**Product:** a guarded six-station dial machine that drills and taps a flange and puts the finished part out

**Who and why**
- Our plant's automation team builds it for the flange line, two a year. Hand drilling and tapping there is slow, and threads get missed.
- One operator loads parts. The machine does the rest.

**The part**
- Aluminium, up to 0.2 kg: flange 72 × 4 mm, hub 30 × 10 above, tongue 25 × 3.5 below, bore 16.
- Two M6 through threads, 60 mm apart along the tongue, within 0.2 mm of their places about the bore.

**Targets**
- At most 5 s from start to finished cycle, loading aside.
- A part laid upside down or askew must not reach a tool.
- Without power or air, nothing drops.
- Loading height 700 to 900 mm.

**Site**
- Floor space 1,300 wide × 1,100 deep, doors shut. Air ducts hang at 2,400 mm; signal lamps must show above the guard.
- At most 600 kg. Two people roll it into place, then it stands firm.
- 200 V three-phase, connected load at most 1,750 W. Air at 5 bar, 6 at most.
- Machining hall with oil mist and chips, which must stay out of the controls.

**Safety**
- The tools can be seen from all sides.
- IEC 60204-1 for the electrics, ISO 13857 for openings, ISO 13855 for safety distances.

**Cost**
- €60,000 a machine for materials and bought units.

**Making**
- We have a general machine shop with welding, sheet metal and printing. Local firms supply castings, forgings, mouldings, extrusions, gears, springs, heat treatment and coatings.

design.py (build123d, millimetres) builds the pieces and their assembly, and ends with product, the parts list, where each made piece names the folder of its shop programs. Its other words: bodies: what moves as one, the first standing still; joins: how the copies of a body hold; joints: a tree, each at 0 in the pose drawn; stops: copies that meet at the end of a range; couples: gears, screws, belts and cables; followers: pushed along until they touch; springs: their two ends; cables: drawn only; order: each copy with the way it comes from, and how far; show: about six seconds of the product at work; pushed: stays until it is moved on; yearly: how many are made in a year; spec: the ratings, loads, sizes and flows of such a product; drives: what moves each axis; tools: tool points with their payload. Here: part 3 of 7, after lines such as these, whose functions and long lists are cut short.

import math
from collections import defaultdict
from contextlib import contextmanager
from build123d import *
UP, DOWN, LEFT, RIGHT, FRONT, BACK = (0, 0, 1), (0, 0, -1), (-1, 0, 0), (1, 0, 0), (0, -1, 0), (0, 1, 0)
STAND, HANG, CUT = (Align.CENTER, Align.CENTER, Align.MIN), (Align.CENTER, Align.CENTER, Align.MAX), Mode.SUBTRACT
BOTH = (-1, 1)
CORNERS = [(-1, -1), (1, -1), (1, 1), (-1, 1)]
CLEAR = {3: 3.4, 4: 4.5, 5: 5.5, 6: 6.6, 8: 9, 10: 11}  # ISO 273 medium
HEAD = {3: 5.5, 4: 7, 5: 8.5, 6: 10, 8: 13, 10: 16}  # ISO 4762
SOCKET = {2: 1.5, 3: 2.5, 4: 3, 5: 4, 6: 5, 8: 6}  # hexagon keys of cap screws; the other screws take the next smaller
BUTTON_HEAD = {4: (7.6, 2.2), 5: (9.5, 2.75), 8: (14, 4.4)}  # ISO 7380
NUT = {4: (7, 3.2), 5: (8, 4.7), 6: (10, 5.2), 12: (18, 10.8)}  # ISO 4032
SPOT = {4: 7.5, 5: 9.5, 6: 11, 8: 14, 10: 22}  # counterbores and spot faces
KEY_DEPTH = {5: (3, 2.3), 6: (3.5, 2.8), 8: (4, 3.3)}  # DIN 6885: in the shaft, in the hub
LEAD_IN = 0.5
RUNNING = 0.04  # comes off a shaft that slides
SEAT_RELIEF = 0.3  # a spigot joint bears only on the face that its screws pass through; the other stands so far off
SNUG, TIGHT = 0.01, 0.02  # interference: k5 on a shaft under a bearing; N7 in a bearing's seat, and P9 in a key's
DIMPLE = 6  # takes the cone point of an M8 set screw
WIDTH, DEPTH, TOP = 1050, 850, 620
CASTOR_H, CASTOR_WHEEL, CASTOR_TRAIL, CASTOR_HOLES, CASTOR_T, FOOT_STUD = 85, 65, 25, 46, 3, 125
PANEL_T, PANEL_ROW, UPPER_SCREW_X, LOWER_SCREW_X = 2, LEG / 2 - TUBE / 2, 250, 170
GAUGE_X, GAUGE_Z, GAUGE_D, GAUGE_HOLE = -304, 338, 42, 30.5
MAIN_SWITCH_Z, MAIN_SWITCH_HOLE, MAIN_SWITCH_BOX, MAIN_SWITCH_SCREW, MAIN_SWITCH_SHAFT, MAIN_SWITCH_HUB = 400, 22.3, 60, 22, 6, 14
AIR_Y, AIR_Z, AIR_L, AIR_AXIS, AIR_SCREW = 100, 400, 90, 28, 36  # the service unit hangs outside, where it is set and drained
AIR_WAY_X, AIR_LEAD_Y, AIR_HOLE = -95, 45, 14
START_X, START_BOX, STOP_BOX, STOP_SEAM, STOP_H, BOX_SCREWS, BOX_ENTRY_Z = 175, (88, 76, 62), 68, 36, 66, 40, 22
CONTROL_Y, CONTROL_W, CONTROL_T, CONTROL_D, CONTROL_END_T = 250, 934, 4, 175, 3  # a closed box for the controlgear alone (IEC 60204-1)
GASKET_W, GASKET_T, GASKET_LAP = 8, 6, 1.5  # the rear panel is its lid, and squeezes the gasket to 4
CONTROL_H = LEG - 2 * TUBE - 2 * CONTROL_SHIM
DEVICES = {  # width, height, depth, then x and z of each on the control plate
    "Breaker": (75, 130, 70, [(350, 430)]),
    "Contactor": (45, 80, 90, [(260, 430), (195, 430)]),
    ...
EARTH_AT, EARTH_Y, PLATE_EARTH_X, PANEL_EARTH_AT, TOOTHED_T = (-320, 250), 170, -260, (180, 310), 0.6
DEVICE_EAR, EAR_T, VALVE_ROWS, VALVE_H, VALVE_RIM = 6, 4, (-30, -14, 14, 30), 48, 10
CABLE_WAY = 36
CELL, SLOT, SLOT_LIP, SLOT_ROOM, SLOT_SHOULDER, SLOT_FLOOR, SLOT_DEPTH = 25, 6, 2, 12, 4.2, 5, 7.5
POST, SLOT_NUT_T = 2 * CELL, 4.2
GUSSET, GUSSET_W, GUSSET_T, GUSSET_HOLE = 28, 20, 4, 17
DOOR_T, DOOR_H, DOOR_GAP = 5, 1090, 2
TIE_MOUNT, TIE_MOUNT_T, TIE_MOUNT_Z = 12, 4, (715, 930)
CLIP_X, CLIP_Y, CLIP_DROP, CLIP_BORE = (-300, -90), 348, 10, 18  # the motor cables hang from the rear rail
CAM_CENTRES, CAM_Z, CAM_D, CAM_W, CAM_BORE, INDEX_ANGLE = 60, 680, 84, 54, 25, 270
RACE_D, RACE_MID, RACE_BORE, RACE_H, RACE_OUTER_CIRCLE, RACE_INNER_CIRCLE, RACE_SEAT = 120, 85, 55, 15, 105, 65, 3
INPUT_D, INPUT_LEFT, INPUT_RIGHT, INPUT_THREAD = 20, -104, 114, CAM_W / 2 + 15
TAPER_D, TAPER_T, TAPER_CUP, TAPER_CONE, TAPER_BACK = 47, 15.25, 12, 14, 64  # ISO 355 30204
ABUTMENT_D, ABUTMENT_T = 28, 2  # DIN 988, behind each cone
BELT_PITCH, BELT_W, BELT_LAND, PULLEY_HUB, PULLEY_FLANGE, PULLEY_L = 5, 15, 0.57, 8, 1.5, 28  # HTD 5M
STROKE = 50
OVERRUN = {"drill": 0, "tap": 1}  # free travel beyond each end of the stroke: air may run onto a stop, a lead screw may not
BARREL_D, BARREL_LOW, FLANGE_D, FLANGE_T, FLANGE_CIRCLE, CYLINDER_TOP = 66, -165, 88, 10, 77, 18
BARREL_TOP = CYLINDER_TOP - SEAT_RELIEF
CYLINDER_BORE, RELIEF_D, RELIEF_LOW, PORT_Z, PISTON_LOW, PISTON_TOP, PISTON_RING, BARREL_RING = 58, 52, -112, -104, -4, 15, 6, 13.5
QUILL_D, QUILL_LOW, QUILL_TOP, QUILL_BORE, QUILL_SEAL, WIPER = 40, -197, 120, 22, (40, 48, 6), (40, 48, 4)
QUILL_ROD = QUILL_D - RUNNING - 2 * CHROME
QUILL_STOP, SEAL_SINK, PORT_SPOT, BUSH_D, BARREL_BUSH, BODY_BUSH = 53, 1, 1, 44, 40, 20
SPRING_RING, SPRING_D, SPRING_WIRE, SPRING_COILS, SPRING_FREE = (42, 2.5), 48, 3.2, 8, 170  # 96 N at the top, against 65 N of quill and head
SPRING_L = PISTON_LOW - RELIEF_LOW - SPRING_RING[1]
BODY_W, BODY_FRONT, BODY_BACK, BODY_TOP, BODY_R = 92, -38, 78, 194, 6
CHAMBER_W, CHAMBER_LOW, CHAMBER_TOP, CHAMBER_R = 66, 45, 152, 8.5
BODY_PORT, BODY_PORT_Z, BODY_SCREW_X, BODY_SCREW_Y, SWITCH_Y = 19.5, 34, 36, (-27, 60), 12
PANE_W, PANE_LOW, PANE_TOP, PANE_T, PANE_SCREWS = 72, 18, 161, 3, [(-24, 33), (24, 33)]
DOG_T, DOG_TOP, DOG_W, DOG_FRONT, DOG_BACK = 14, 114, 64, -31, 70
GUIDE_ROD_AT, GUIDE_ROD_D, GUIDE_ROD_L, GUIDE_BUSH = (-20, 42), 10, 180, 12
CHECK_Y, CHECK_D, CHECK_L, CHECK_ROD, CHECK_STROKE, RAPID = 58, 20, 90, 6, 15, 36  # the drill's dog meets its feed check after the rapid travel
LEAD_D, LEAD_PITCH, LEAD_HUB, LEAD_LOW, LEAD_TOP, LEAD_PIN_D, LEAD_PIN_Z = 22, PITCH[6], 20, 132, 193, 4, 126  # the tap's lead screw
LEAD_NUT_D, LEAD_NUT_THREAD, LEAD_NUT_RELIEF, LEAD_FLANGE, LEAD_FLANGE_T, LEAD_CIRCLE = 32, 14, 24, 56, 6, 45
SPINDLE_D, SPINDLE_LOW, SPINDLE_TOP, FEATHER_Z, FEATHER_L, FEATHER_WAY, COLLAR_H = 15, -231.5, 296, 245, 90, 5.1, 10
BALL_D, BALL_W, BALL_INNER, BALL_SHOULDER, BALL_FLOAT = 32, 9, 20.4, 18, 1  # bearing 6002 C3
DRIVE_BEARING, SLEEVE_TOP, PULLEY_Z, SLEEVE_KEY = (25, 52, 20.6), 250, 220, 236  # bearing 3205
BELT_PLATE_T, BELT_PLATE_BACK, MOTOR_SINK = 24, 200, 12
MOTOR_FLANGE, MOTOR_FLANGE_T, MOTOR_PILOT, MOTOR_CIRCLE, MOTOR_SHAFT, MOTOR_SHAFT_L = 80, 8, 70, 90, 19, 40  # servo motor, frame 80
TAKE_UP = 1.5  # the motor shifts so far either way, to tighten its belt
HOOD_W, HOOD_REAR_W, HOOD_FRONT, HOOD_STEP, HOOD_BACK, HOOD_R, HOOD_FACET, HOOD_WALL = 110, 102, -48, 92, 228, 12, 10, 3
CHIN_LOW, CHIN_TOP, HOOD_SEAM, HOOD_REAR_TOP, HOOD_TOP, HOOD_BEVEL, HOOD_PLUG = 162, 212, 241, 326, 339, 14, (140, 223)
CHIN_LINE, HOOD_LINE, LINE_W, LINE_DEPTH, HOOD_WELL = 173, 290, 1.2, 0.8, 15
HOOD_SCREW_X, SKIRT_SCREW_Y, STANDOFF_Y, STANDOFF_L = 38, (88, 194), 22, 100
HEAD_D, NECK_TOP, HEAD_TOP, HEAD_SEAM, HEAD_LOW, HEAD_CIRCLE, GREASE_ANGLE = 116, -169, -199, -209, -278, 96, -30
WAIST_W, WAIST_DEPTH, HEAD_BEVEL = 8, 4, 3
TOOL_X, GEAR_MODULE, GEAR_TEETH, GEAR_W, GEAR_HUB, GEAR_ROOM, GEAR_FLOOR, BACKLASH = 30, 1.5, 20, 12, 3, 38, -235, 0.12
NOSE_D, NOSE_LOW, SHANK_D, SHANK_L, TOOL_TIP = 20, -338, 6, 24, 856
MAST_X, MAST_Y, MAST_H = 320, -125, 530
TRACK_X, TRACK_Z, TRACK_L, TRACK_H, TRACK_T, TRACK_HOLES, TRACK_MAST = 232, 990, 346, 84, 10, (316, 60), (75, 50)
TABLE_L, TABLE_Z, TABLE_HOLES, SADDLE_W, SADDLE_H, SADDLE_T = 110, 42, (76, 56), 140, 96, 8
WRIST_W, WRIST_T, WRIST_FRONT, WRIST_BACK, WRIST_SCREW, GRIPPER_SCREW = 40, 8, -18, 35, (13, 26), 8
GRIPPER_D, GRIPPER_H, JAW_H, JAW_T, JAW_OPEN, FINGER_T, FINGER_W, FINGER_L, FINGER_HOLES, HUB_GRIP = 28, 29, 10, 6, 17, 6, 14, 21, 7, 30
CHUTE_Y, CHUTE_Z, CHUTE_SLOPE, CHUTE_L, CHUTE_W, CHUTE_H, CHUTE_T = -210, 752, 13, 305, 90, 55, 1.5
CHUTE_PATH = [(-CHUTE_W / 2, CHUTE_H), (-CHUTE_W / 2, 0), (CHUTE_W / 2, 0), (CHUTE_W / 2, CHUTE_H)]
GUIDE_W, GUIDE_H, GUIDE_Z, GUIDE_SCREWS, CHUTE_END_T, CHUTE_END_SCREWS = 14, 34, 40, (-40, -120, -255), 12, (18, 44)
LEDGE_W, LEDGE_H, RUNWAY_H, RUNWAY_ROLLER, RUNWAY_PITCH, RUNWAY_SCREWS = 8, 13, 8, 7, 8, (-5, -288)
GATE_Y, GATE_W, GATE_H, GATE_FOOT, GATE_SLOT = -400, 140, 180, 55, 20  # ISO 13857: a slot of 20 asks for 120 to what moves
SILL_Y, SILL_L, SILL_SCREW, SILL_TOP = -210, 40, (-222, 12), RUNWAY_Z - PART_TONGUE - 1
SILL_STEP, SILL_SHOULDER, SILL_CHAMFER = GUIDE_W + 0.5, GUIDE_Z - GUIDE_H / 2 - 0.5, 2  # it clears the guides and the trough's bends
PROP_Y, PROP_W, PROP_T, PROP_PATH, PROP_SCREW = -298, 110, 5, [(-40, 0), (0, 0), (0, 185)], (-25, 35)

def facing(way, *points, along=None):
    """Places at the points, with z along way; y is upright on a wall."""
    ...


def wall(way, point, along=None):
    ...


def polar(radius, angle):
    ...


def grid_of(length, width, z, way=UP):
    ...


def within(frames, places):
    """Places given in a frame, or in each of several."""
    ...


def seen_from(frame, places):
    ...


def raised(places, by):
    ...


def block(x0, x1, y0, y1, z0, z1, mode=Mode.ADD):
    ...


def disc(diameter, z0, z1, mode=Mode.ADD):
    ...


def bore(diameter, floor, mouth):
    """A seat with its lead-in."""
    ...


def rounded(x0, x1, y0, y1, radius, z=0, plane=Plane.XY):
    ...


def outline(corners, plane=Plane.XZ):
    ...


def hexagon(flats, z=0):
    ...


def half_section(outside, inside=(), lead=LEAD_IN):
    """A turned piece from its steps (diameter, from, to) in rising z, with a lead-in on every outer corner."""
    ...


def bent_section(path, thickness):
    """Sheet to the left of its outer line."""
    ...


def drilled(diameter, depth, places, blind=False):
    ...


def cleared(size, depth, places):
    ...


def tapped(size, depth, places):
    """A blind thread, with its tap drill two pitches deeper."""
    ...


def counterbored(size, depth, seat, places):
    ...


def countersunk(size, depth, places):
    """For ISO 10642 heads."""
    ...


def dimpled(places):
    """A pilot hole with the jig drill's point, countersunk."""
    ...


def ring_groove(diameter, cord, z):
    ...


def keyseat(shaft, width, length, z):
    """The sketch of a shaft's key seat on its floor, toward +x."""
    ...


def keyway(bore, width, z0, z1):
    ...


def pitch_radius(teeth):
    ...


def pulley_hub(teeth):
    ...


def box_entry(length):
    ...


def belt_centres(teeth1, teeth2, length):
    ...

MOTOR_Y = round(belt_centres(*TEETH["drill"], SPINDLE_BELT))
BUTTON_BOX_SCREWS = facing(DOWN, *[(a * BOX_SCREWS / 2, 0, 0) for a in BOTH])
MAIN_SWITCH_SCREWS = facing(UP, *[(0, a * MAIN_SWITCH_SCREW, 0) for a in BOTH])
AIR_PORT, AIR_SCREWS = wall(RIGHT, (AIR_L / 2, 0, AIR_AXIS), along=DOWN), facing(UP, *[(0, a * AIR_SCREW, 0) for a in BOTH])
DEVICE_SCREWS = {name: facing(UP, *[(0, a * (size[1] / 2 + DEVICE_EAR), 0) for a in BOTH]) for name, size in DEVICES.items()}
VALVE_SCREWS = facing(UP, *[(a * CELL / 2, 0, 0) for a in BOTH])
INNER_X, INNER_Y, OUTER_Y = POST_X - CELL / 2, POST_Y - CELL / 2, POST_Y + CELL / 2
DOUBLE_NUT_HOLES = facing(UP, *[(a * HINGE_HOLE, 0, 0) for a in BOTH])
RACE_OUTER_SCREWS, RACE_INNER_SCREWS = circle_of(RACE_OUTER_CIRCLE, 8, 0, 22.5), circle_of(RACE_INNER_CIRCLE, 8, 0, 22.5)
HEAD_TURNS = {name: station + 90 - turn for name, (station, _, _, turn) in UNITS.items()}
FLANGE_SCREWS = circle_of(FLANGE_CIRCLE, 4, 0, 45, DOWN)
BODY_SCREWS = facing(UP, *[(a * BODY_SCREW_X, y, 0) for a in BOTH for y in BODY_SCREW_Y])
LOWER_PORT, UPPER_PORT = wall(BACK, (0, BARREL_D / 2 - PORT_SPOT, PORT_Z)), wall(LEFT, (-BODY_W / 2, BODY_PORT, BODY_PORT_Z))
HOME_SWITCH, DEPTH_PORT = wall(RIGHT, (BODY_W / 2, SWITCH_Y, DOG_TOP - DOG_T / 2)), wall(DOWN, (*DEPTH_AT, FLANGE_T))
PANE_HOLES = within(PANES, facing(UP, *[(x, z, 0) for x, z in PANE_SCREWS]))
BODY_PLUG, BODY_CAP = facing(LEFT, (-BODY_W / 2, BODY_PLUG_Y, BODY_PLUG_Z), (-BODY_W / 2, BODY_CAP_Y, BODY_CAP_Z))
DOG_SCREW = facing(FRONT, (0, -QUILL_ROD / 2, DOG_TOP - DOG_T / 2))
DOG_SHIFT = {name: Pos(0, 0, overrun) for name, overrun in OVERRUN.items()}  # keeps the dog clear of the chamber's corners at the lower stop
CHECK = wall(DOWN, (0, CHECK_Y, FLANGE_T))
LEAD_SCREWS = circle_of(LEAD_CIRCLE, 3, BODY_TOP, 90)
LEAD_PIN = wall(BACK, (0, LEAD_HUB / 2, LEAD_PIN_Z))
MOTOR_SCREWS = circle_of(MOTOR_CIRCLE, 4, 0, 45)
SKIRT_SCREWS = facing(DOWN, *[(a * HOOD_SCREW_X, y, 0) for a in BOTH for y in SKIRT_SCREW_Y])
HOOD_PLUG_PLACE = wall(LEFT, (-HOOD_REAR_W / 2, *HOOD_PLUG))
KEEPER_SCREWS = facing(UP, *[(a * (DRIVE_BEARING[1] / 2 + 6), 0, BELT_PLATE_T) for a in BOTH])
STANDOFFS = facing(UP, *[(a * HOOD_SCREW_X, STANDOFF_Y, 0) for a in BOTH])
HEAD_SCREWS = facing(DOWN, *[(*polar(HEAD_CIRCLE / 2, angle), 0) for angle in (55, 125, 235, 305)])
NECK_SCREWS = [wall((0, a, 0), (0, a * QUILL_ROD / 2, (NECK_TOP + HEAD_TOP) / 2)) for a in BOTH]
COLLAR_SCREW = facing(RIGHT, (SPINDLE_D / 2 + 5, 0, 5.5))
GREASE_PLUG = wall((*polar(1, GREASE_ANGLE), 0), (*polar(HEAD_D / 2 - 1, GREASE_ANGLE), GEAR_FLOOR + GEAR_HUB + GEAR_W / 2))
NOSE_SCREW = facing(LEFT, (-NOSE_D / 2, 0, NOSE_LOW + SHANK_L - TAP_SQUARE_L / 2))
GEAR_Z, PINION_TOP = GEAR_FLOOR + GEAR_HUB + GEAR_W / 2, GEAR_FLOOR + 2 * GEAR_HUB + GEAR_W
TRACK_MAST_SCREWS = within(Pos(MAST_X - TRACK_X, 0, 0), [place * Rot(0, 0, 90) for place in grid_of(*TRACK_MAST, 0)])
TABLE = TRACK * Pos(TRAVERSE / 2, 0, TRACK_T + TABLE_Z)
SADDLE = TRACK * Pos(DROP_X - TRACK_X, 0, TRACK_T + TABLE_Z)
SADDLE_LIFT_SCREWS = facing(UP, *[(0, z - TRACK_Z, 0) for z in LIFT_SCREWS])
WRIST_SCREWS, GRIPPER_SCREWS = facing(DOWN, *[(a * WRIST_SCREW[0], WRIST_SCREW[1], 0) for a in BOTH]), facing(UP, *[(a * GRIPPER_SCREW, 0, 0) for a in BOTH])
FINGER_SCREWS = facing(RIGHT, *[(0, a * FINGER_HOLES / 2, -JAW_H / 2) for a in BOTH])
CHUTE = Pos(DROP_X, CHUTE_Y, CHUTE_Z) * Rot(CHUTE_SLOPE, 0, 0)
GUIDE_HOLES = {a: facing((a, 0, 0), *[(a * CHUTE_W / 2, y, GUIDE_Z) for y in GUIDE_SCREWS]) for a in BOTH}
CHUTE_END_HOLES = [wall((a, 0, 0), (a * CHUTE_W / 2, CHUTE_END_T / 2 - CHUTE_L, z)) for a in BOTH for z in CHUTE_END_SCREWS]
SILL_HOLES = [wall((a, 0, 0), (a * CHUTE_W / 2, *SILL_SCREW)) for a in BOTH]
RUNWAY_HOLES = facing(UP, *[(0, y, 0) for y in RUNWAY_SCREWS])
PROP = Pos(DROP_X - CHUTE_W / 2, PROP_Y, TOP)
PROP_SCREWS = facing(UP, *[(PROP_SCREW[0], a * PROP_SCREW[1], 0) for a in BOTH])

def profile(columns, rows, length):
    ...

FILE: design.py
# ---------------------------------------------------------------- spindle unit

def make_barrel():
    """The rod seal goes in from above, so that the air holds it on its shoulder; the guide bush and a wiper go in from below."""
    wiper, seal, floor = BARREL_LOW + WIPER[2], RELIEF_LOW - QUILL_SEAL[2], PISTON_LOW - STROKE
    with BuildPart() as barrel:
        revolve(half_section([(BARREL_D - RUNNING, BARREL_LOW, 0), (FLANGE_D, 0, FLANGE_T), (BARREL_D - RUNNING, FLANGE_T, BARREL_TOP)],
                             [(WIPER[1], BARREL_LOW, wiper), (BUSH_D, wiper, wiper + BARREL_BUSH), (QUILL_D + 1, wiper + BARREL_BUSH, seal), (QUILL_SEAL[1], seal, RELIEF_LOW), (RELIEF_D, RELIEF_LOW, floor), (CYLINDER_BORE, floor, BARREL_TOP)]), Axis.Z)
        revolve(ring_groove(BARREL_D - RUNNING, 2, BARREL_RING), Axis.Z, mode=CUT)
        countersunk(4, FLANGE_T, FLANGE_SCREWS)
        drilled(SPOT[6], PORT_SPOT, raised([LOWER_PORT], PORT_SPOT))  # a flat for the fitting's gasket
        drilled(5, 10, [LOWER_PORT])
    return barrel.part


def stop_faces(name):
    """The lower and the upper face of a quill's collar."""
    return PISTON_LOW + OVERRUN[name], CYLINDER_TOP - OVERRUN[name]


def unit_quill(name):
    """The lower bearing locates the spindle, and the upper one floats."""
    upper, (low, top) = QUILL_TOP - BALL_W - BALL_FLOAT, stop_faces(name)
    with BuildPart() as quill:
        revolve(half_section([(QUILL_ROD, QUILL_LOW, low), (CYLINDER_BORE - 0.2, low, PISTON_TOP), (QUILL_STOP, PISTON_TOP, top), (QUILL_ROD, top, QUILL_TOP)],
                             [(BALL_D - SNUG, QUILL_LOW, QUILL_LOW + BALL_W), (QUILL_BORE, QUILL_LOW + BALL_W, upper), (BALL_D, upper, QUILL_TOP)]), Axis.Z)
        if name == "drill":
            revolve(ring_groove(CYLINDER_BORE - 0.2, 3, PISTON_RING), Axis.Z, mode=CUT)
        dimpled(within(DOG_SHIFT[name], DOG_SCREW) + within(Rot(0, 0, HEAD_TURNS[name]), NECK_SCREWS))  # they clock the dog and the head
    return quill.part


def make_quill():
    """Rod and piston of the drill's feed cylinder in one."""
    return unit_quill("drill")


def make_tap_quill():
    """Its collar stays clear of both stops through the whole stroke."""
    return unit_quill("tap")


def make_return_spring():
    """Holds the drill's quill up when the air is dumped."""
    return turned((SPRING_D, 0, SPRING_L), bore=SPRING_D - 2 * SPRING_WIRE)


def make_unit_body():
    with BuildPart() as body:
        extrude(rounded(-BODY_W / 2, BODY_W / 2, BODY_FRONT, BODY_BACK, BODY_R, FLANGE_T), amount=BODY_TOP - FLANGE_T)
        extrude(rounded(-CHAMBER_W / 2, CHAMBER_W / 2, CHAMBER_LOW, CHAMBER_TOP, CHAMBER_R, -BODY_BACK, Plane.XZ), amount=BODY_BACK - BODY_FRONT, mode=CUT)
        bore(BARREL_D, CYLINDER_TOP, FLANGE_T)
        bore(QUILL_SEAL[1], CYLINDER_TOP + SEAL_SINK + QUILL_SEAL[2], CYLINDER_TOP)
        disc(BUSH_D, CYLINDER_TOP, CHAMBER_LOW, CUT)
        disc(LEAD_NUT_D, CHAMBER_TOP, BODY_TOP, CUT)
        disc(LEAD_FLANGE + 1, BODY_TOP - LEAD_FLANGE_T, BODY_TOP, CUT)
        tapped(4, 12, raised(LEAD_SCREWS, -LEAD_FLANGE_T))
        drilled(GUIDE_ROD_D, BODY_TOP, facing(UP, (*GUIDE_ROD_AT, BODY_TOP)))
        drilled(CHECK_D, CHAMBER_LOW - FLANGE_T, [CHECK])  # M20 x 1.5
        tapped(4, 13, raised(FLANGE_SCREWS, -FLANGE_T))
        tapped(6, 16, raised(BODY_SCREWS, BODY_TOP))
        tapped(4, 8, PANE_HOLES)
        tapped(5, 8, [BODY_PLUG])
        tapped(8, 8, [BODY_CAP])
        drilled(8, (BODY_W - CHAMBER_W) / 2, [HOME_SWITCH])  # M8 x 1
        drilled(8, CHAMBER_LOW + CHAMBER_R - FLANGE_T, [DEPTH_PORT])  # M8 x 1
        drilled(5, 7, [UPPER_PORT])
        drilled(4.2, BODY_W / 2 - BODY_PORT + 2, [UPPER_PORT], blind=True)
        drilled(2.5, BODY_PORT_Z - CYLINDER_TOP, facing(DOWN, (-BODY_PORT, BODY_PORT, CYLINDER_TOP)))
    return body.part


def make_unit_window():
    with BuildPart() as pane:
        extrude(rounded(-PANE_W / 2, PANE_W / 2, PANE_LOW, PANE_TOP, 3), amount=PANE_T)
        cleared(4, PANE_T, facing(UP, *[(x, z, PANE_T) for x, z in PANE_SCREWS]))
    return pane.part


def make_feed_dog():
    """Slides on the guide rod, so that the quill can't turn; it stands before the home switch, and its tail meets the feed check and nears the depth switch."""
    with BuildPart() as dog:
        extrude(rounded(-DOG_W / 2, DOG_W / 2, DOG_FRONT, DOG_BACK, 3), amount=-DOG_T)
        bore(QUILL_D, 0, -DOG_T)
        drilled(GUIDE_BUSH, DOG_T, facing(UP, (*GUIDE_ROD_AT, 0)))
        drilled(8, 14, facing(FRONT, (0, DOG_FRONT, -DOG_T / 2)))
    return dog.part


def make_lead_screw():
    """M22 x 1, left-handed as the head's gears reverse the turn: it feeds the taps by their own pitch."""
    with BuildPart() as lead:
        revolve(half_section([(LEAD_HUB, QUILL_TOP, LEAD_LOW), (LEAD_D, LEAD_LOW, LEAD_TOP)], [(SPINDLE_D, QUILL_TOP, LEAD_TOP)]), Axis.Z)
        drilled(LEAD_PIN_D, LEAD_HUB, [LEAD_PIN])
    return lead.part


def make_lead_nut():
    """Hangs in the body's roof, packed with grease; the feather key passes above its thread."""
    flange, relief = BODY_TOP - LEAD_FLANGE_T, LEAD_LOW + LEAD_NUT_THREAD
    with BuildPart() as nut:
        revolve(half_section([(LEAD_NUT_D - RUNNING, LEAD_LOW, flange), (LEAD_FLANGE, flange, BODY_TOP)], [(LEAD_D, LEAD_LOW, relief), (LEAD_NUT_RELIEF, relief, BODY_TOP)]), Axis.Z)
        countersunk(4, LEAD_FLANGE_T, LEAD_SCREWS)
    return nut.part


def spindle_steps():
    """Each bearing goes on from its own end, up to a shoulder."""
    ends = [SPINDLE_LOW, QUILL_LOW + BALL_W, QUILL_TOP - BALL_W, QUILL_TOP + COLLAR_H, SPINDLE_TOP]
    return list(zip((SPINDLE_D + SNUG, BALL_SHOULDER, SPINDLE_D + SNUG, SPINDLE_D - RUNNING), ends, ends[1:]))


def make_spindle():
    with BuildPart() as spindle:
        revolve(half_section(spindle_steps()), Axis.Z)
        extrude(keyseat(SPINDLE_D, 5, FEATHER_L, FEATHER_Z), amount=5, mode=CUT)
        extrude(keyseat(SPINDLE_D, 5, 12, GEAR_Z + 2), amount=5, mode=CUT)
        tapped(5, 11, facing(DOWN, (0, 0, SPINDLE_LOW)))
        drilled(LEAD_PIN_D, LEAD_HUB, [LEAD_PIN])
    return spindle.part


def make_drive_sleeve():
    """The spindle's feather key slides in it. The pulley's key is 5 wide, for the thin wall."""
    seat, low = BODY_TOP + BELT_PLATE_T - DRIVE_BEARING[2], BODY_TOP + 0.5
    with BuildPart() as sleeve:
        revolve(half_section([(31, low, seat), (DRIVE_BEARING[0] + SNUG, seat, SLEEVE_TOP)], [(SPINDLE_D + 0.1, low, SLEEVE_TOP)]), Axis.Z)
        block(0, SPINDLE_D / 2 + KEY_DEPTH[5][1], -FEATHER_WAY / 2, FEATHER_WAY / 2, low, SLEEVE_TOP, CUT)
        extrude(Rot(0, 0, 180) * keyseat(DRIVE_BEARING[0], 5, 20, SLEEVE_KEY), amount=5, mode=CUT)
    return sleeve.part


def motor_room(z):
    x, y = MOTOR_FLANGE / 2 + 0.5, MOTOR_FLANGE / 2 + TAKE_UP
    return rounded(-x, x, MOTOR_Y - y, MOTOR_Y + y, 6.5, z)


def make_belt_plate():
    """z = 0 lies on the unit's body."""
    with BuildPart() as plate:
        extrude(rounded(-BODY_W / 2, BODY_W / 2, BODY_FRONT, BELT_PLATE_BACK, BODY_R), amount=BELT_PLATE_T)
        bore(DRIVE_BEARING[1] - TIGHT, BELT_PLATE_T - DRIVE_BEARING[2], BELT_PLATE_T)
        disc(44, 0, BELT_PLATE_T, CUT)
        extrude(motor_room(0), amount=MOTOR_SINK, mode=CUT)
        with Locations((0, MOTOR_Y)):
            disc(MOTOR_PILOT + 2 * TAKE_UP, 0, BELT_PLATE_T, CUT)
            drilled(6 + 2 * TAKE_UP, BELT_PLATE_T, raised(MOTOR_SCREWS, BELT_PLATE_T))
        counterbored(6, BELT_PLATE_T, 7, raised(BODY_SCREWS, BELT_PLATE_T))
        tapped(5, 12, raised(STANDOFFS, BELT_PLATE_T))
        tapped(4, 11, SKIRT_SCREWS + KEEPER_SCREWS)
    return plate.part


def hood_front(inset, z):
    with BuildSketch(Plane.XY.offset(z)) as sketch:
        with Locations((0, (HOOD_FRONT + HOOD_STEP) / 2)):
            Rectangle(HOOD_W - 2 * inset, HOOD_STEP - HOOD_FRONT - 2 * inset)
        chamfer(sketch.vertices(), HOOD_FACET - (2 - math.sqrt(2)) * inset)
    return sketch.sketch


def hood_rear(inset, z):
    return rounded(inset - HOOD_REAR_W / 2, HOOD_REAR_W / 2 - inset, BODY_BACK / 2 + inset, HOOD_BACK - inset, HOOD_R - inset, z)


def hood_plan(inset, z):
    return hood_front(inset, z) + hood_rear(inset, z)


def make_belt_skirt():
    floor, chin = BODY_TOP - HOOD_WALL, (HOOD_W - BODY_W) / 2 - HOOD_WALL - 0.5
    with BuildPart() as skirt:
        loft([hood_front(chin, CHIN_LOW), hood_front(0, CHIN_TOP)], ruled=True)
        extrude(hood_front(0, CHIN_LINE) - hood_front(chin * (CHIN_TOP - CHIN_LINE) / (CHIN_TOP - CHIN_LOW) + LINE_DEPTH, CHIN_LINE), amount=LINE_W, dir=UP, mode=CUT)
        extrude(hood_front(0, CHIN_TOP), amount=HOOD_SEAM - CHIN_TOP)
        extrude(hood_rear(0, floor), amount=HOOD_SEAM - floor)
        extrude(hood_front(HOOD_WALL, CHIN_TOP), amount=HOOD_SEAM - CHIN_TOP, mode=CUT)
        extrude(hood_rear(HOOD_WALL, BODY_TOP), amount=HOOD_SEAM - BODY_TOP, mode=CUT)
        extrude(rounded(-BODY_W / 2 - 0.5, BODY_W / 2 + 0.5, BODY_FRONT - 0.5, BODY_BACK + 0.5, BODY_R, CHIN_LOW), amount=CHIN_TOP - CHIN_LOW, mode=CUT)
        block(-HOOD_W, HOOD_W, BODY_BACK - BODY_R, HOOD_BACK, CHIN_LOW, floor, CUT)
        extrude(motor_room(floor), amount=HOOD_WALL, mode=CUT)
        cleared(4, HOOD_WALL, raised(SKIRT_SCREWS, -floor))
        drilled(14, HOOD_WALL, [HOOD_PLUG_PLACE])  # for the key to the motor pulley's set screw
    return skirt.part


def hood_body(inset):
    """The lid's outside, or its hollow."""
    top, bevel = HOOD_TOP - inset, HOOD_BEVEL - 0.6 * inset
    with BuildPart() as hood:
        extrude(hood_rear(inset, HOOD_SEAM), amount=HOOD_REAR_TOP - HOOD_SEAM - inset)
        fillet(hood.edges().group_by(Axis.Z)[-1], 5 - inset)
        extrude(hood_front(inset, HOOD_SEAM), amount=top - bevel - HOOD_SEAM)
        loft([hood_front(inset, top - bevel), hood_front(inset + bevel, top)], ruled=True)
    return hood.part


def make_belt_lid():
    boss = BODY_TOP + BELT_PLATE_T + STANDOFF_L
    with BuildPart() as lid:
        add(hood_body(0))
        add(hood_body(HOOD_WALL), mode=CUT)
        with Locations(*STANDOFFS):
            disc(14, boss, HOOD_TOP)
        add(hood_body(0), mode=Mode.INTERSECT)
        for inset, high in ((1, 4), (HOOD_WALL + 0.4, -4)):  # a lip enters the skirt
            extrude(hood_plan(inset, HOOD_SEAM), amount=high, dir=UP)
        extrude(hood_plan(HOOD_WALL + 2.4, HOOD_SEAM), amount=5, both=True, mode=CUT)
        extrude(hood_plan(-1, HOOD_LINE) - hood_plan(LINE_DEPTH, HOOD_LINE), amount=LINE_W, dir=UP, mode=CUT)
        counterbored(5, HOOD_TOP - boss, HOOD_WELL, raised(STANDOFFS, HOOD_TOP))
    return lid.part


def make_head_cap():
    """Seats on its spigot's face, which shuts the gear room; the shoulder clears the body's rim."""
    shoulder = HEAD_SEAM + SEAT_RELIEF
    with BuildPart() as cap:
        revolve(half_section([(HEAD_D - 10 - RUNNING, HEAD_SEAM - 2, shoulder), (HEAD_D, shoulder, HEAD_TOP), (BARREL_D, HEAD_TOP, NECK_TOP)], [(26, HEAD_SEAM - 2, QUILL_LOW), (QUILL_D, QUILL_LOW, NECK_TOP)], lead=1), Axis.Z)
        revolve(outline([(HEAD_D / 2 - HEAD_BEVEL, HEAD_TOP), (HEAD_D / 2, HEAD_TOP - HEAD_BEVEL), (HEAD_D / 2, HEAD_TOP)]), Axis.Z, mode=CUT)
        revolve(outline([(BARREL_D / 2 - (a < 0) * WAIST_DEPTH, HEAD_TOP + (b > 0) * WAIST_W) for a, b in CORNERS]), Axis.Z, mode=CUT)
        drilled(5, HEAD_TOP - HEAD_SEAM + 2, raised(HEAD_SCREWS, -HEAD_SEAM + 2))
        drilled(8, 16, raised(NECK_SCREWS, (BARREL_D - QUILL_ROD) / 2))
    return cap.part


def make_head_body():
    with BuildPart() as head:
        revolve(half_section([(HEAD_D, HEAD_LOW, HEAD_SEAM)], [(0, HEAD_LOW, HEAD_SEAM - 2), (HEAD_D - 10, HEAD_SEAM - 2, HEAD_SEAM)]), Axis.Z)
        with BuildSketch(Plane.XY.offset(GEAR_FLOOR)):
            SlotCenterToCenter(2 * TOOL_X, GEAR_ROOM)
        extrude(amount=HEAD_SEAM - GEAR_FLOOR, mode=CUT)
        disc(22, GEAR_FLOOR - 6, GEAR_FLOOR, CUT)
        with Locations(*[(a * TOOL_X, 0) for a in BOTH]):
            bore(BALL_D - SNUG, GEAR_FLOOR - BALL_W, GEAR_FLOOR)
            bore(BALL_D - SNUG, HEAD_LOW + BALL_W, HEAD_LOW)
            disc(27, HEAD_LOW, GEAR_FLOOR, CUT)
        counterbored(5, HEAD_SEAM - HEAD_LOW, 16, raised(HEAD_SCREWS, -HEAD_LOW))
        drilled(15, 2, raised([GREASE_PLUG], 2))
        drilled(8, 20, [GREASE_PLUG])
    return head.part


def make_head_gear():
    """Module 1.5, 20 teeth, 20 degrees; z = 0 is the end of its hub."""
    pitch = GEAR_MODULE * GEAR_TEETH / 2
    base, tip, root = pitch * math.cos(math.radians(20)), pitch + GEAR_MODULE, pitch - 1.25 * GEAR_MODULE

    def half_tooth(r):
        involute = lambda angle: math.tan(angle) - angle
        return math.degrees((math.pi * GEAR_MODULE / 2 - BACKLASH) / (2 * pitch) + involute(math.radians(20)) - involute(math.acos(min(base / r, 1))))

    radii = [base + (tip - base) * k / 4 for k in range(5)]
    with BuildPart() as gear:
        with BuildSketch(Plane.XY.offset(GEAR_HUB)):
            with BuildLine():
                for turn in range(0, 360, 360 // GEAR_TEETH):
                    for a in BOTH:
                        Line(polar(root, turn + a * half_tooth(base)), polar(base, turn + a * half_tooth(base)))
                        Spline(*[polar(r, turn + a * half_tooth(r)) for r in radii])
                    Line(*[polar(tip, turn + a * half_tooth(tip)) for a in BOTH])
                    Line(polar(root, turn + half_tooth(base)), polar(root, turn + 360 / GEAR_TEETH - half_tooth(base)))
            make_face()
        extrude(amount=GEAR_W, dir=UP)
        disc(BALL_INNER + 1.6, 0, GEAR_HUB)
        disc(SPINDLE_D, 0, GEAR_HUB + GEAR_W, CUT)
        keyway(SPINDLE_D, 5, 0, GEAR_HUB + GEAR_W)
    return gear.part


def make_tool_spindle():
    top = GEAR_FLOOR + GEAR_HUB + GEAR_W - 0.5
    with BuildPart() as spindle:
        revolve(half_section([(NOSE_D, NOSE_LOW, HEAD_LOW), (SPINDLE_D + SNUG, HEAD_LOW, top)]), Axis.Z)
        extrude(keyseat(SPINDLE_D, 5, 12, GEAR_Z - 2), amount=5, mode=CUT)
        drilled(SHANK_D, SHANK_L, facing(DOWN, (0, 0, NOSE_LOW)))  # 6 H7, for tools with a shank of 6
        drilled(SHANK_D - 0.2, SHANK_L + 2, facing(DOWN, (0, 0, NOSE_LOW)), blind=True)
        drilled(5, NOSE_D / 2, NOSE_SCREW)  # its screw bears on the tap's square
        tapped(5, 11, facing(UP, (0, 0, top)))
    return spindle.part


# ---------------------------------------------------------------- unloader and chute

def make_unloader_mast():
    return profile(4, 2, MAST_H)


def make_traverse_plate():
    with BuildPart() as plate:
        extrude(rounded(-TRACK_L / 2, TRACK_L / 2, -TRACK_H / 2, TRACK_H / 2, 2), amount=TRACK_T)
        countersunk(5, TRACK_T, raised(TRACK_MAST_SCREWS, TRACK_T))
        drilled(5, TRACK_T, grid_of(*TRACK_HOLES, TRACK_T))
    return plate.part


def make_saddle_plate():
    with BuildPart() as plate:
        extrude(rounded(-SADDLE_W / 2, SADDLE_W / 2, -SADDLE_H / 2, SADDLE_H / 2, 4), amount=SADDLE_T)
        countersunk(5, SADDLE_T, seen_from(SADDLE, within(TABLE, grid_of(*TABLE_HOLES, SADDLE_T))))
        drilled(5, SADDLE_T, raised(SADDLE_LIFT_SCREWS, SADDLE_T))
    return plate.part


def make_wrist_plate():
    with BuildPart() as plate:
        extrude(rounded(-WRIST_W / 2, WRIST_W / 2, WRIST_FRONT, WRIST_BACK, 4), amount=-WRIST_T)
        countersunk(4, WRIST_T, GRIPPER_SCREWS)
        cleared(4, WRIST_T, raised(WRIST_SCREWS, WRIST_T))
    return plate.part


def make_finger():
    """x = 0 lies on the jaw; the hollow at its tip takes the part's hub."""
    with BuildPart() as finger:
        block(0, FINGER_T, -FINGER_W / 2, FINGER_W / 2, -FINGER_L - 1, -1)
        with Locations((1 - HUB_GRIP / 2, 0)):
            disc(HUB_GRIP, -FINGER_L - 1, -JAW_H - 2, CUT)
        cleared(3, FINGER_T, raised(FINGER_SCREWS, FINGER_T))
    return finger.part


def make_chute_trough():
    with BuildPart() as trough:
        extrude(bent_section(CHUTE_PATH, CHUTE_T), amount=CHUTE_L, dir=FRONT)
        cleared(4, CHUTE_T, GUIDE_HOLES[-1] + GUIDE_HOLES[1] + CHUTE_END_HOLES + SILL_HOLES)
    return trough.part


def make_chute_guide():
    """A roller strip lies on the ledge, and the lip guides the part's flange. With a ledge above and below, one piece serves left and right."""
    with BuildPart() as guide:
        block(-GUIDE_W / 2, GUIDE_W / 2, CHUTE_END_T - CHUTE_L, 0, -GUIDE_H / 2, GUIDE_H / 2)
        for a in BOTH:
            block(GUIDE_W / 2 - LEDGE_W, GUIDE_W / 2, -CHUTE_L, 0, a * (GUIDE_H / 2 - LEDGE_H), a * GUIDE_H / 2, CUT)
        drilled(4, GUIDE_W, facing(RIGHT, *[(GUIDE_W / 2, y, 0) for y in GUIDE_SCREWS]))
        drilled(3, GUIDE_H, within(Pos((GUIDE_W - LEDGE_W) / 2, 0, GUIDE_H / 2), RUNWAY_HOLES))
    return guide.part


def make_chute_end():
    with BuildPart() as end:
        extrude(rounded(-CHUTE_W / 2 + CHUTE_T, CHUTE_W / 2 - CHUTE_T, CHUTE_T, GUIDE_Z + GUIDE_H / 2, 2, 0, Plane.XZ), amount=CHUTE_END_T / 2, both=True)
        tapped(4, 14, within(Pos(0, CHUTE_L - CHUTE_END_T / 2, 0), raised(CHUTE_END_HOLES, -CHUTE_T)))
    return end.part


def make_chute_sill():
    """Fills the trough under the gate, up to the part's tongue."""
    x = CHUTE_W / 2 - CHUTE_T
    half = [(x - SILL_CHAMFER, CHUTE_T), (x, CHUTE_T + SILL_CHAMFER), (x, SILL_SHOULDER), (x - SILL_STEP, SILL_SHOULDER), (x - SILL_STEP, SILL_TOP)]
    with BuildPart() as sill:
        extrude(outline(half + [(-u, v) for u, v in half[::-1]]), amount=SILL_L / 2, both=True)
        tapped(4, 14, seen_from(Pos(0, SILL_Y), raised(SILL_HOLES, -CHUTE_T)))
    return sill.part


def make_chute_gate():
    """Stands round the chute, behind the door's opening: a part passes under its edge, and a hand doesn't."""
    slope = math.radians(CHUTE_SLOPE)
    floor = CHUTE_Z - TOP + (GATE_Y - CHUTE_Y) * math.tan(slope)
    with BuildPart() as gate:
        extrude(rounded(-GATE_W / 2, GATE_W / 2, 0, GATE_H, 3), amount=DOOR_T)
        extrude(rounded(-CHUTE_W / 2 - 3, CHUTE_W / 2 + 3, floor - 3, floor + (SILL_TOP + GATE_SLOT) / math.cos(slope), 5), amount=DOOR_T, mode=CUT)
        cleared(5, DOOR_T, facing(UP, *[(a * GATE_FOOT, GUSSET_HOLE, DOOR_T) for a in BOTH]))
    return gate.part


def make_chute_stand():
    with BuildPart() as stand:
        extrude(bent_section(PROP_PATH, PROP_T), amount=PROP_W / 2, both=True)
        with Locations(*seen_from(PROP, [CHUTE])):  # its top follows the chute
            block(-CHUTE_W, 0, -CHUTE_L, CHUTE_H, CHUTE_H, 3 * CHUTE_H, CUT)
        cleared(5, PROP_T, raised(PROP_SCREWS, PROP_T))
        cleared(4, PROP_T, seen_from(PROP, within(CHUTE, raised(GUIDE_HOLES[-1][:2], PROP_T))))
    return stand.part


# ---------------------------------------------------------------- bought: fasteners, bearings, seals, belts

def turned(*steps, bore=0, lead=0):
    """A plain solid of revolution from its steps (diameter, from, to)."""
    with BuildPart() as piece:
        revolve(half_section(steps, [(bore, steps[0][1], steps[-1][2])], lead), Axis.Z)
    return piece.part


def screw(size, length, head, key):
    """A shank under the corners of its head's half section, with a hexagon socket."""
    top = head[-1][1]
    with BuildPart() as piece:
        revolve(outline([(0, -length), (0.38 * size, -length), (size / 2, 0.12 * size - length), *head, (0, top)]), Axis.Z)
        extrude(hexagon(key, top), amount=-size / 2, mode=CUT)
    return piece.part


def small_key(size):
    return SOCKET[max(other for other in SOCKET if other < size)]


def make_cap_screw(size, length):
    r = HEAD[size] / 2
    return screw(size, length, [(size / 2, 0), (r, 0), (r, 0.9 * size), (r - 0.08 * size, size)], SOCKET[size])


def make_button_screw(size, length):
    d, h = BUTTON_HEAD[size]
    return screw(size, length, [(size / 2, 0), (d / 2, 0), (d / 2, 0.15 * h), (0.45 * d, 0.45 * h), (0.35 * d, 0.8 * h), (0.22 * d, h)], small_key(size))


def make_countersunk_screw(size, length):
    return screw(size, length, [(size / 2, -0.62 * size), (1.12 * size, 0)], small_key(size))


def make_set_screw(size, length):
    return screw(size, length, [(size / 2, 0)], size / 2)


def make_cone_screw():
    """M8 x 12; z = 0 is the face of the dimple that it sits in."""
    tip = 1 - DIMPLE / 2
    with BuildPart() as piece:
        revolve(outline([(0, tip), (1, tip), (4, tip + 3), (4, tip + 12), (0, tip + 12)]), Axis.Z)
        extrude(hexagon(4, tip + 12), amount=-4, mode=CUT)
    return piece.part


def make_hexagon_bolt(size, length):
    with BuildPart() as bolt:
        extrude(hexagon(HEAD[size]), amount=0.64 * size)
        disc(size, -length, 0)
    return bolt.part


def hexagon_nut(size, flats, height):
    with BuildPart() as nut:
        extrude(hexagon(flats), amount=height)
        disc(size, 0, height, CUT)
    return nut.part


def make_nut(size):
    return hexagon_nut(size, *NUT[size])


def make_thin_nut():
    return hexagon_nut(5, NUT[5][0], 2.5)


def make_switch_nut():
    return hexagon_nut(8, 13, 4)


def make_check_nut():
    return hexagon_nut(CHECK_D, 24, 6)


def make_lock_nut():
    return hexagon_nut(16, 19, 2.8)


def slotted_nut(size, diameter, height):
    with BuildPart() as nut:
        add(turned((diameter, 0, height), bore=size))
        with PolarLocations(diameter / 2, 4):
            Box((diameter - size) / 3, diameter / 8, height, align=STAND, mode=CUT)
    return nut.part


def make_ring_nut():
    return slotted_nut(16, 18.5, 4)


def make_gauge_nut():
    return slotted_nut(30, 38, 5)


def make_handle_nut():
    return slotted_nut(22, 30, 5)


def make_cam_nut():
    return slotted_nut(CAM_BORE, 38, 7)


def make_dowel(diameter, length):
    return turned((diameter, 0, length), lead=diameter / 10)


def make_key(width, length):
    with BuildPart() as key:
        with BuildSketch():
            SlotOverall(length, width)
        extrude(amount=min(width, 7))
    return key.part


def make_end_washer(size):
    return turned((4 * size, 0, 2), bore=CLEAR[size])


def make_support_washer():
    return turned((35, 0, 2), bore=DRIVE_BEARING[0])


def make_abutment_ring():
    return turned((ABUTMENT_D, 0, ABUTMENT_T), bore=INPUT_D + 0.04)


def make_spring_ring():
    return turned((RELIEF_D - 0.1, 0, SPRING_RING[1]), bore=SPRING_RING[0])


def make_bush(shaft, outer, length):
    return turned((outer + TIGHT, 0, length), bore=shaft, lead=0.3)


def make_guide_rod():
    return turned((GUIDE_ROD_D + SNUG, 0, GUIDE_ROD_L), lead=LEAD_IN)


def make_pinion_spacer():
    return turned((BALL_INNER - 0.4, PINION_TOP, QUILL_LOW), bore=SPINDLE_D + 0.1)


def make_bearing_spacer():
    return turned((BALL_INNER - 0.4, HEAD_LOW + BALL_W, GEAR_FLOOR - BALL_W), bore=SPINDLE_D + 0.1)


def make_toothed_washer(size):
    return turned((2 * size, 0, TOOTHED_T), bore=size + 0.3)

def make_earth_lug():
    with BuildPart() as lug:
        add(turned((9, 0, 1), bore=4.3))
        block(3, 16, -2.5, 2.5, 0, 1)
        block(9, 16, -2.5, 2.5, 0, 5)
    return lug.part


def make_shaft_collar():
    with BuildPart() as collar:
        add(turned((BALL_INNER - 0.4, 0, 1), (25, 1, COLLAR_H), bore=SPINDLE_D))
        drilled(4, 6, COLLAR_SCREW)
    return collar.part


def make_standoff():
    with BuildPart() as standoff:
        extrude(hexagon(8), amount=STANDOFF_L)
        disc(5, -8, 0)
        drilled(5, 10, facing(UP, (0, 0, STANDOFF_L)))
    return standoff.part


def slot_nut(size, length, holes):
    """z = 0 is the profile's face."""
    half = [(SLOT_ROOM / 2 - 0.3, -SLOT_LIP), (SLOT_ROOM / 2 - 0.3, -SLOT_SHOULDER), (SLOT_FLOOR / 2 + 1, -SLOT_LIP - SLOT_NUT_T)]
    with BuildPart() as nut:
        extrude(outline(half + [(-u, v) for u, v in half[::-1]], Plane.YZ), amount=length / 2, both=True)
        drilled(size, SLOT_DEPTH, holes)
    return nut.part


def make_slot_nut(size):
    return slot_nut(size, 14, [Pos()])


def make_double_slot_nut():
    return slot_nut(4, 40, DOUBLE_NUT_HOLES)


def make_ball_bearing_inner():
    return turned((BALL_INNER, 0, BALL_W), bore=SPINDLE_D)


def shielded_ring(inner, outer, width):
    """An outer ring with its balls and the two shields, which stand back from its faces."""
    land = (inner + outer) / 2
    with BuildPart() as ring:
        revolve(half_section([(outer, 0, width)], [(land, 0, 0.3), (inner + 0.6, 0.3, width - 0.3), (land, width - 0.3, width)], 0), Axis.Z)
    return ring.part


def make_ball_bearing_outer():
    return shielded_ring(BALL_INNER, BALL_D, BALL_W)


def make_drive_bearing_inner():
    return turned((35, 0, DRIVE_BEARING[2]), bore=DRIVE_BEARING[0])


def make_drive_bearing_outer():
    return shielded_ring(35, *DRIVE_BEARING[1:])


def make_taper_bearing_cup():
    with BuildPart() as cup:
        revolve(outline([(18.2, 0), (TAPER_D / 2, 0), (TAPER_D / 2, TAPER_CUP), (21, TAPER_CUP)]), Axis.Z)
    return cup.part


def make_taper_bearing_cone():
    """With its rollers and cage."""
    low = TAPER_T - TAPER_CONE
    with BuildPart() as cone:
        revolve(outline([(INPUT_D / 2, low), (18.44, low), (20.95, TAPER_CUP), (16.5, TAPER_T - 1), (16.5, TAPER_T), (INPUT_D / 2, TAPER_T)]), Axis.Z)
    return cone.part


def make_output_bearing_outer():
    with BuildPart() as ring:
        revolve(half_section([(RACE_D, 0, RACE_H)], [(RACE_MID + 2, 0, 4), (RACE_MID - 1.8, 4, RACE_H - 4), (RACE_MID + 2, RACE_H - 4, RACE_H)], 0), Axis.Z)
        counterbored(5, RACE_H, 5.4, raised(RACE_OUTER_SCREWS, RACE_H))
    return ring.part


def make_output_bearing_inner():
    with BuildPart() as ring:
        add(turned((RACE_MID, 0, 3.95), (RACE_MID - 2, 3.95, RACE_H - 3.95), (RACE_MID, RACE_H - 3.95, RACE_H), bore=RACE_BORE))
        drilled(5, RACE_H, raised(RACE_INNER_SCREWS, RACE_H))
    return ring.part


def make_lip_seal(shaft, outer, width):
    """The closed face lies on z = 0. The lip is drawn as it is before the shaft spreads it."""
    lip = shaft / 2 - 0.5
    room = outer / 2 - lip
    with BuildPart() as seal:
        revolve(outline([(lip + a * room, b * width) for a, b in [(0.25, 0), (1, 0), (1, 1), (0.75, 1), (0.7, 0.3), (0.4, 0.3), (0.35, 0.95), (0, 0.8), (0, 0.65)]]), Axis.Z)
    return seal.part


def make_o_ring(bore, cord):
    with BuildPart() as ring:
        Torus((bore + cord) / 2, cord / 2)
    return ring.part


def make_screw_plug():
    return screw(10, 6, [(5, 0), (7, 0), (7, 3)], 5)


def make_blanking_plug():
    return screw(CHECK_D, 14, [(CHECK_D / 2, 0), (12.5, 0), (12.5, 4)], 10)


def make_breather():
    with BuildPart() as breather:
        add(turned((5, -4, 0), (6.5, 0, 7), lead=LEAD_IN))
        extrude(hexagon(8), amount=3)
    return breather.part


def make_sight_glass():
    with BuildPart() as sight:
        add(turned((20, -6, 0), (24, 0, 2)))
        extrude(hexagon(22, 2), amount=5)
        disc(15, 4, 7, CUT)
    return sight.part


def make_hole_plug():
    return turned((14.8, -5, 0), (18, 0, 2), lead=0.8)


def make_grommet(hole, thickness, length=0):
    """For a round hole, or a slot of that length; z = 0 is the wall's face."""
    with BuildPart() as grommet:
        for more, z0, z1, mode in ((2, -thickness - 1.5, -thickness, Mode.ADD), (0, -thickness, 0, Mode.ADD), (4, 0, 1.5, Mode.ADD), (-4, -thickness - 1.5, 1.5, CUT)):
            with BuildSketch(Plane.XY.offset(z0)):
                SlotOverall(length + more, hole + more) if length else Circle((hole + more) / 2)
            extrude(amount=z1 - z0, mode=mode)
    return grommet.part


def make_sealing_grommet(thickness, length=0):
    with BuildPart() as grommet:
        add(make_grommet(CABLE_WAY, thickness, length))
        with BuildSketch(Plane.XY.offset(0.5)):
            SlotOverall(length, CABLE_WAY) if length else Circle(CABLE_WAY / 2)
        extrude(amount=1)
    return grommet.part


def make_control_gasket():
    """z = 0 lies on the rear panel's inside; it is drawn as it is before the box's rim presses in."""
    x, y = CONTROL_W / 2 + CONTROL_END_T + GASKET_LAP, CONTROL_H / 2 + GASKET_LAP
    with BuildPart() as gasket:
        block(-x, x, -y, y, -GASKET_T, 0)
        block(GASKET_W - x, x - GASKET_W, GASKET_W - y, y - GASKET_W, -GASKET_T, 0, CUT)
    return gasket.part


def make_tie_mount():
    with BuildPart() as mount:
        extrude(rounded(-TIE_MOUNT / 2, TIE_MOUNT / 2, -TIE_MOUNT / 2, TIE_MOUNT / 2, 1.5), amount=TIE_MOUNT_T)
        block(-TIE_MOUNT, TIE_MOUNT, -1.5, 1.5, 1.5, TIE_MOUNT_T - 1, CUT)
    return mount.part


def make_cable_clip():
    """z = 0 lies under the rail; its loop runs along x."""
    with BuildPart() as clip:
        block(-6, 6, -7, INNER_Y - CLIP_Y, 0, EAR_T)
        with Locations(wall(RIGHT, (0, INNER_Y - CLIP_Y, CLIP_DROP))):
            disc(CLIP_BORE + 4, -6, 6)
            disc(CLIP_BORE, -6, 6, CUT)
        cleared(4, EAR_T, facing(UP, (0, 0, EAR_T)))
    return clip.part


def make_cable_gland():
    with BuildPart() as gland:
        extrude(hexagon(19), amount=3.5)
        revolve(outline([(0, -8), (8, -8), (8, 0), (7.6, 0), (7.6, 5.5), (10.6, 5.5), (10.6, 19), (10, 20), (7.6, 25), (0, 25)]), Axis.Z)
        disc(9.8, -8, 25, CUT)
    return gland.part


def make_pulley(teeth, bore, key=0):
    """HTD 5M, with a groove toward +x; z = 0 is the end of its hub."""
    tip = pitch_radius(teeth) - BELT_LAND
    with BuildPart() as pulley:
        with BuildSketch(Plane.XY.offset(PULLEY_HUB + PULLEY_FLANGE)):
            Circle(tip)
            with PolarLocations(tip, teeth):
                SlotCenterToCenter(1.1, 3.25, mode=CUT)
        extrude(amount=BELT_W + 2)
        disc(pulley_hub(teeth), 0, PULLEY_HUB)
        for z in (PULLEY_HUB, PULLEY_L - PULLEY_FLANGE):
            disc(round(2 * tip + 7), z, z + PULLEY_FLANGE)
        disc(bore, 0, PULLEY_L, CUT)
        drilled(5, pulley_hub(teeth) / 2, facing(BACK, (0, pulley_hub(teeth) / 2, PULLEY_HUB / 2)))
        if key:
            keyway(bore, key, 0, PULLEY_L)
    return pulley.part


def belt_point(teeth1, teeth2, length, along, out=0):
    """So far along the pitch line, clockwise from where it leaves the first pulley; the second stands on +x."""
    r1, r2, centres = pitch_radius(teeth1), pitch_radius(teeth2), belt_centres(teeth1, teeth2, length)
    a = math.asin((r1 - r2) / centres)
    run, wrap = centres * math.cos(a), r2 * (math.pi - 2 * a)
    if along < run:
        x, r, angle, straight = 0, r1, math.pi / 2 - a, along
    elif along < 2 * run + wrap:
        x, r, angle, straight = centres, r2, math.pi / 2 - a - min(along - run, wrap) / r2, max(along - run - wrap, 0)
    else:
        x, r, angle, straight = 0, r1, a - math.pi / 2 - (along - 2 * run - wrap) / r1, 0
    return x + (r + out) * math.cos(angle) + straight * math.sin(angle), (r + out) * math.sin(angle) - straight * math.cos(angle)


def pulley_places(teeth1, teeth2, length):
    """Both pulleys in the belt's frame, each with a groove on one of its teeth."""
    centres, spots = belt_centres(teeth1, teeth2, length), []
    for x, along in ((0, 0), (centres, BELT_PITCH * round(centres / BELT_PITCH + 2))):
        u, v = belt_point(teeth1, teeth2, length, along)
        spots.append(Pos(x, 0, 0) * Rot(0, 0, math.degrees(math.atan2(v, u - x))))
    return spots


def make_belt(teeth1, teeth2, length):
    """z = 0 is the end of its pulleys' hubs."""
    tooth = [(-1.8, 0), (-1.4, 1), (-0.6, 1.9), (0.6, 1.9), (1.4, 1), (1.8, 0)]
    inside = [belt_point(teeth1, teeth2, length, (along + u) % length, -BELT_LAND - depth) for along in range(0, length, BELT_PITCH) for u, depth in tooth]
    with BuildPart() as belt:
        with BuildSketch(Plane.XY.offset(PULLEY_HUB + PULLEY_FLANGE + 1)):
            Polygon(*[belt_point(teeth1, teeth2, length, along, 1.2) for along in range(0, length, BELT_PITCH)][::-1], align=None)
            Polygon(*inside[::-1], align=None, mode=CUT)
        extrude(amount=BELT_W, dir=UP)
    return belt.part


# ---------------------------------------------------------------- bought: cabinet and guard

def make_castor_fork():
    axle = (CASTOR_TRAIL, CASTOR_WHEEL / 2 - CASTOR_H)
    with BuildPart() as fork:
        with BuildSketch(Plane.XZ) as cheek:
            Polygon((-18, -8), (axle[0] - 10, axle[1] - 9), (axle[0] + 10, axle[1] - 9), (axle[0] + 10, axle[1] + 12), (18, -8), align=None)
            fillet(cheek.vertices().group_by(Axis.Y)[0], 7)
        extrude(amount=16.5, both=True)
        block(-CASTOR_H, CASTOR_H, -14, 14, -CASTOR_H, -14, CUT)
        extrude(rounded(-30, 30, -30, 30, 6), amount=-CASTOR_T)
        disc(44, -14, 0)
        with Locations(wall(BACK, (axle[0], 0, axle[1]))):
            add(turned((13, -17.8, -16.5), (8, -16.5, 16.5), (13, 16.5, 17.8)))
        cleared(6, CASTOR_T, grid_of(CASTOR_HOLES, CASTOR_HOLES, 0))
    return fork.part


def make_castor_wheel():
    with BuildPart() as wheel:
        with Locations(wall(BACK, (CASTOR_TRAIL, 0, CASTOR_WHEEL / 2 - CASTOR_H))):
            add(turned((20, -13.9, -12), (CASTOR_WHEEL, -12, 12), (20, 12, 13.9), bore=8.1))
        fillet(wheel.edges().filter_by(GeomType.CIRCLE).sort_by(SortBy.RADIUS)[-2:], 4)
    return wheel.part


def make_levelling_foot():
    with BuildPart() as foot:
        revolve(outline([(0, 0), (30, 0), (30, 4), (26, 9), (11, 16), (6, 16), (6, FOOT_STUD), (0, FOOT_STUD)]), Axis.Z)
        extrude(hexagon(17, 16), amount=12)
    return foot.part


def make_device(name):
    """A boxed unit for the control plate, with a row of terminals at each end and two ears."""
    width, height, depth, _ = DEVICES[name]
    with BuildPart() as device:
        block(-width / 2, width / 2, -height / 2, height / 2, 0, 0.6 * depth)
        extrude(rounded(-width / 2, width / 2, 14 - height / 2, height / 2 - 14, 2, 0.6 * depth), amount=0.4 * depth)
        block(-8, 8, -height / 2 - 2 * DEVICE_EAR, height / 2 + 2 * DEVICE_EAR, 0, EAR_T)
        cleared(4, EAR_T, raised(DEVICE_SCREWS[name], EAR_T))
        with Locations((0, 0, 0.6 * depth)), GridLocations(11, height - 14, width // 12, 2):
            Cylinder(3, 3, align=HANG, mode=CUT)
    return device.part


def make_valve_manifold(rows):
    """Solenoid valves on one base, each on its spacer, with their fittings toward +z and two silencers toward +y."""
    half = rows[-1] + VALVE_RIM
    with BuildPart() as manifold:
        block(-25, 25, -half, half, 0, 14)
        for y in rows:
            block(-24, 24, y - 6.5, y + 6.5, 14, 21)
            block(-25, 25, y - 7, y + 7, 21, 34)
            with Locations(*[(a * 8, y) for a in BOTH]):
                disc(10, 34, VALVE_H)
        with Locations(*facing(BACK, *[(a * 20, half, 7) for a in BOTH])):
            disc(8, 0, 14)
        counterbored(4, 14, 14 - EAR_T, raised(VALVE_SCREWS, 14))
    return manifold.part


def make_air_service_unit():
    """y is upright, and the air flows along -x: through the filter and regulator, with bowl and knob, then the dump valve, with coil and silencer."""
    middle = AIR_L / 2 - 20
    with BuildPart() as service:
        block(-8, 8, -AIR_SCREW - 8, AIR_SCREW + 8, 0, EAR_T)
        block(-8, 8, -16, 16, 0, AIR_AXIS + 16)
        for a in BOTH:
            extrude(rounded(a * middle - 20, a * middle + 20, -20, 20, 3, AIR_AXIS - 20), amount=40)
        with Locations(wall(BACK, (middle, 0, AIR_AXIS))):
            add(turned((8, -112, -100), (34, -100, 0), (24, 0, 34), (32, 34, 66), lead=1))
        with Locations(wall(BACK, (-middle, 0, AIR_AXIS))):
            add(turned((16, -62, -26), (10, -26, 0), lead=1))
        block(-middle - 11, 11 - middle, 20, AIR_LEAD_Y + 12, AIR_AXIS - 15, AIR_AXIS + 15)
        with Locations(wall(LEFT, (-AIR_L / 2, 0, AIR_AXIS))):
            disc(14, 0, 14)
        drilled(16, 20, [AIR_PORT])
        cleared(5, EAR_T, raised(AIR_SCREWS, EAR_T))
    return service.part


def make_air_inlet():
    """With a hand valve that shuts and vents the supply; its knob takes a padlock."""
    with BuildPart() as inlet:
        add(turned((16, -18, 0), (14, 0, 50)))
        extrude(hexagon(19), amount=6)
        extrude(rounded(-11, 11, -11, 11, 3, 12), amount=26)
        with Locations(wall(LEFT, (-11, 0, 25))):
            disc(22, 0, 6)
            block(-15, 15, -3, 3, 6, 18)
        disc(8, -18, 50, CUT)
    return inlet.part


def make_handle_plate():
    with BuildPart() as plate:
        extrude(rounded(-24, 24, -24, 24, 4), amount=5)
        disc(22, -14, 0)
        disc(MAIN_SWITCH_HUB, -14, 5, CUT)
    return plate.part


def make_main_switch_handle():
    with BuildPart() as handle:
        add(turned((MAIN_SWITCH_HUB - 0.2, -14, 5.2), (40, 5.2, 16), lead=1))
        extrude(rounded(-5, 5, -20, 20, 3, 16), amount=16)
        drilled(7, 10, facing(RIGHT, (5, 10, 23)))  # for a padlock
        with Locations((0, 0, 4)):
            Box(MAIN_SWITCH_SHAFT + 0.2, MAIN_SWITCH_SHAFT + 0.2, 18, align=HANG, mode=CUT)
    return handle.part


def make_main_switch():
    """z = 0 lies on the inside of the control box's end."""
    with BuildPart() as switch:
        extrude(rounded(-25, 25, -MAIN_SWITCH_BOX / 2, MAIN_SWITCH_BOX / 2, 3), amount=-MAIN_SWITCH_BOX)
        disc(MAIN_SWITCH_HUB, -20, 0, CUT)
        drilled(4, 9, MAIN_SWITCH_SCREWS)
    return switch.part


def make_main_switch_shaft():
    """It reaches the handle on the inlet panel."""
    with BuildPart() as shaft:
        disc(MAIN_SWITCH_HUB - 0.2, -19.8, -0.2)
        block(*[a * MAIN_SWITCH_SHAFT / 2 for a in BOTH * 2], -1, (WIDTH - CONTROL_W) / 2 + PANEL_T)
    return shaft.part


def make_gauge_case():
    """With the pointer."""
    with BuildPart() as case:
        add(turned((12, -24, -12), (30, -12, 0), (GAUGE_D, 0, 18), lead=1))
        disc(GAUGE_D - 8, 12, 18, CUT)
        disc(4, 12, 15)
        with Locations(Rot(0, 0, 110)):
            block(-4, 13, -0.6, 0.6, 14, 15)
    return case.part


def make_gauge_dial():
    with BuildPart() as dial:
        add(turned((GAUGE_D - 8, 12, 13), bore=4))
        with Locations((0, 0, 13)), PolarLocations(14, 11, -45, 270, endpoint=True):
            Box(3.5, 0.8, 0.3, align=HANG, mode=CUT)
    return dial.part


def button_box(length, width, height):
    """With two threaded inserts below and a gland's thread toward +x."""
    with BuildPart() as box:
        extrude(rounded(-length / 2, length / 2, -width / 2, width / 2, 5), amount=height)
        block(8 - length / 2, length / 2 - 8, 4 - width / 2, width / 2 - 4, 11, height - 3, CUT)
        drilled(4, 10, BUTTON_BOX_SCREWS)
        drilled(16, 10, [box_entry(length)])
    return box.part


def make_start_box():
    length, width, height = START_BOX
    with BuildPart() as box:
        add(button_box(*START_BOX))
        fillet(box.edges().group_by(Axis.Z)[-1], 3)
        extrude(rounded(-length, length, -width, width, 5, height - 16) - rounded(0.5 - length / 2, length / 2 - 0.5, 0.5 - width / 2, width / 2 - 0.5, 5, height - 16), amount=0.8, mode=CUT)
    return box.part
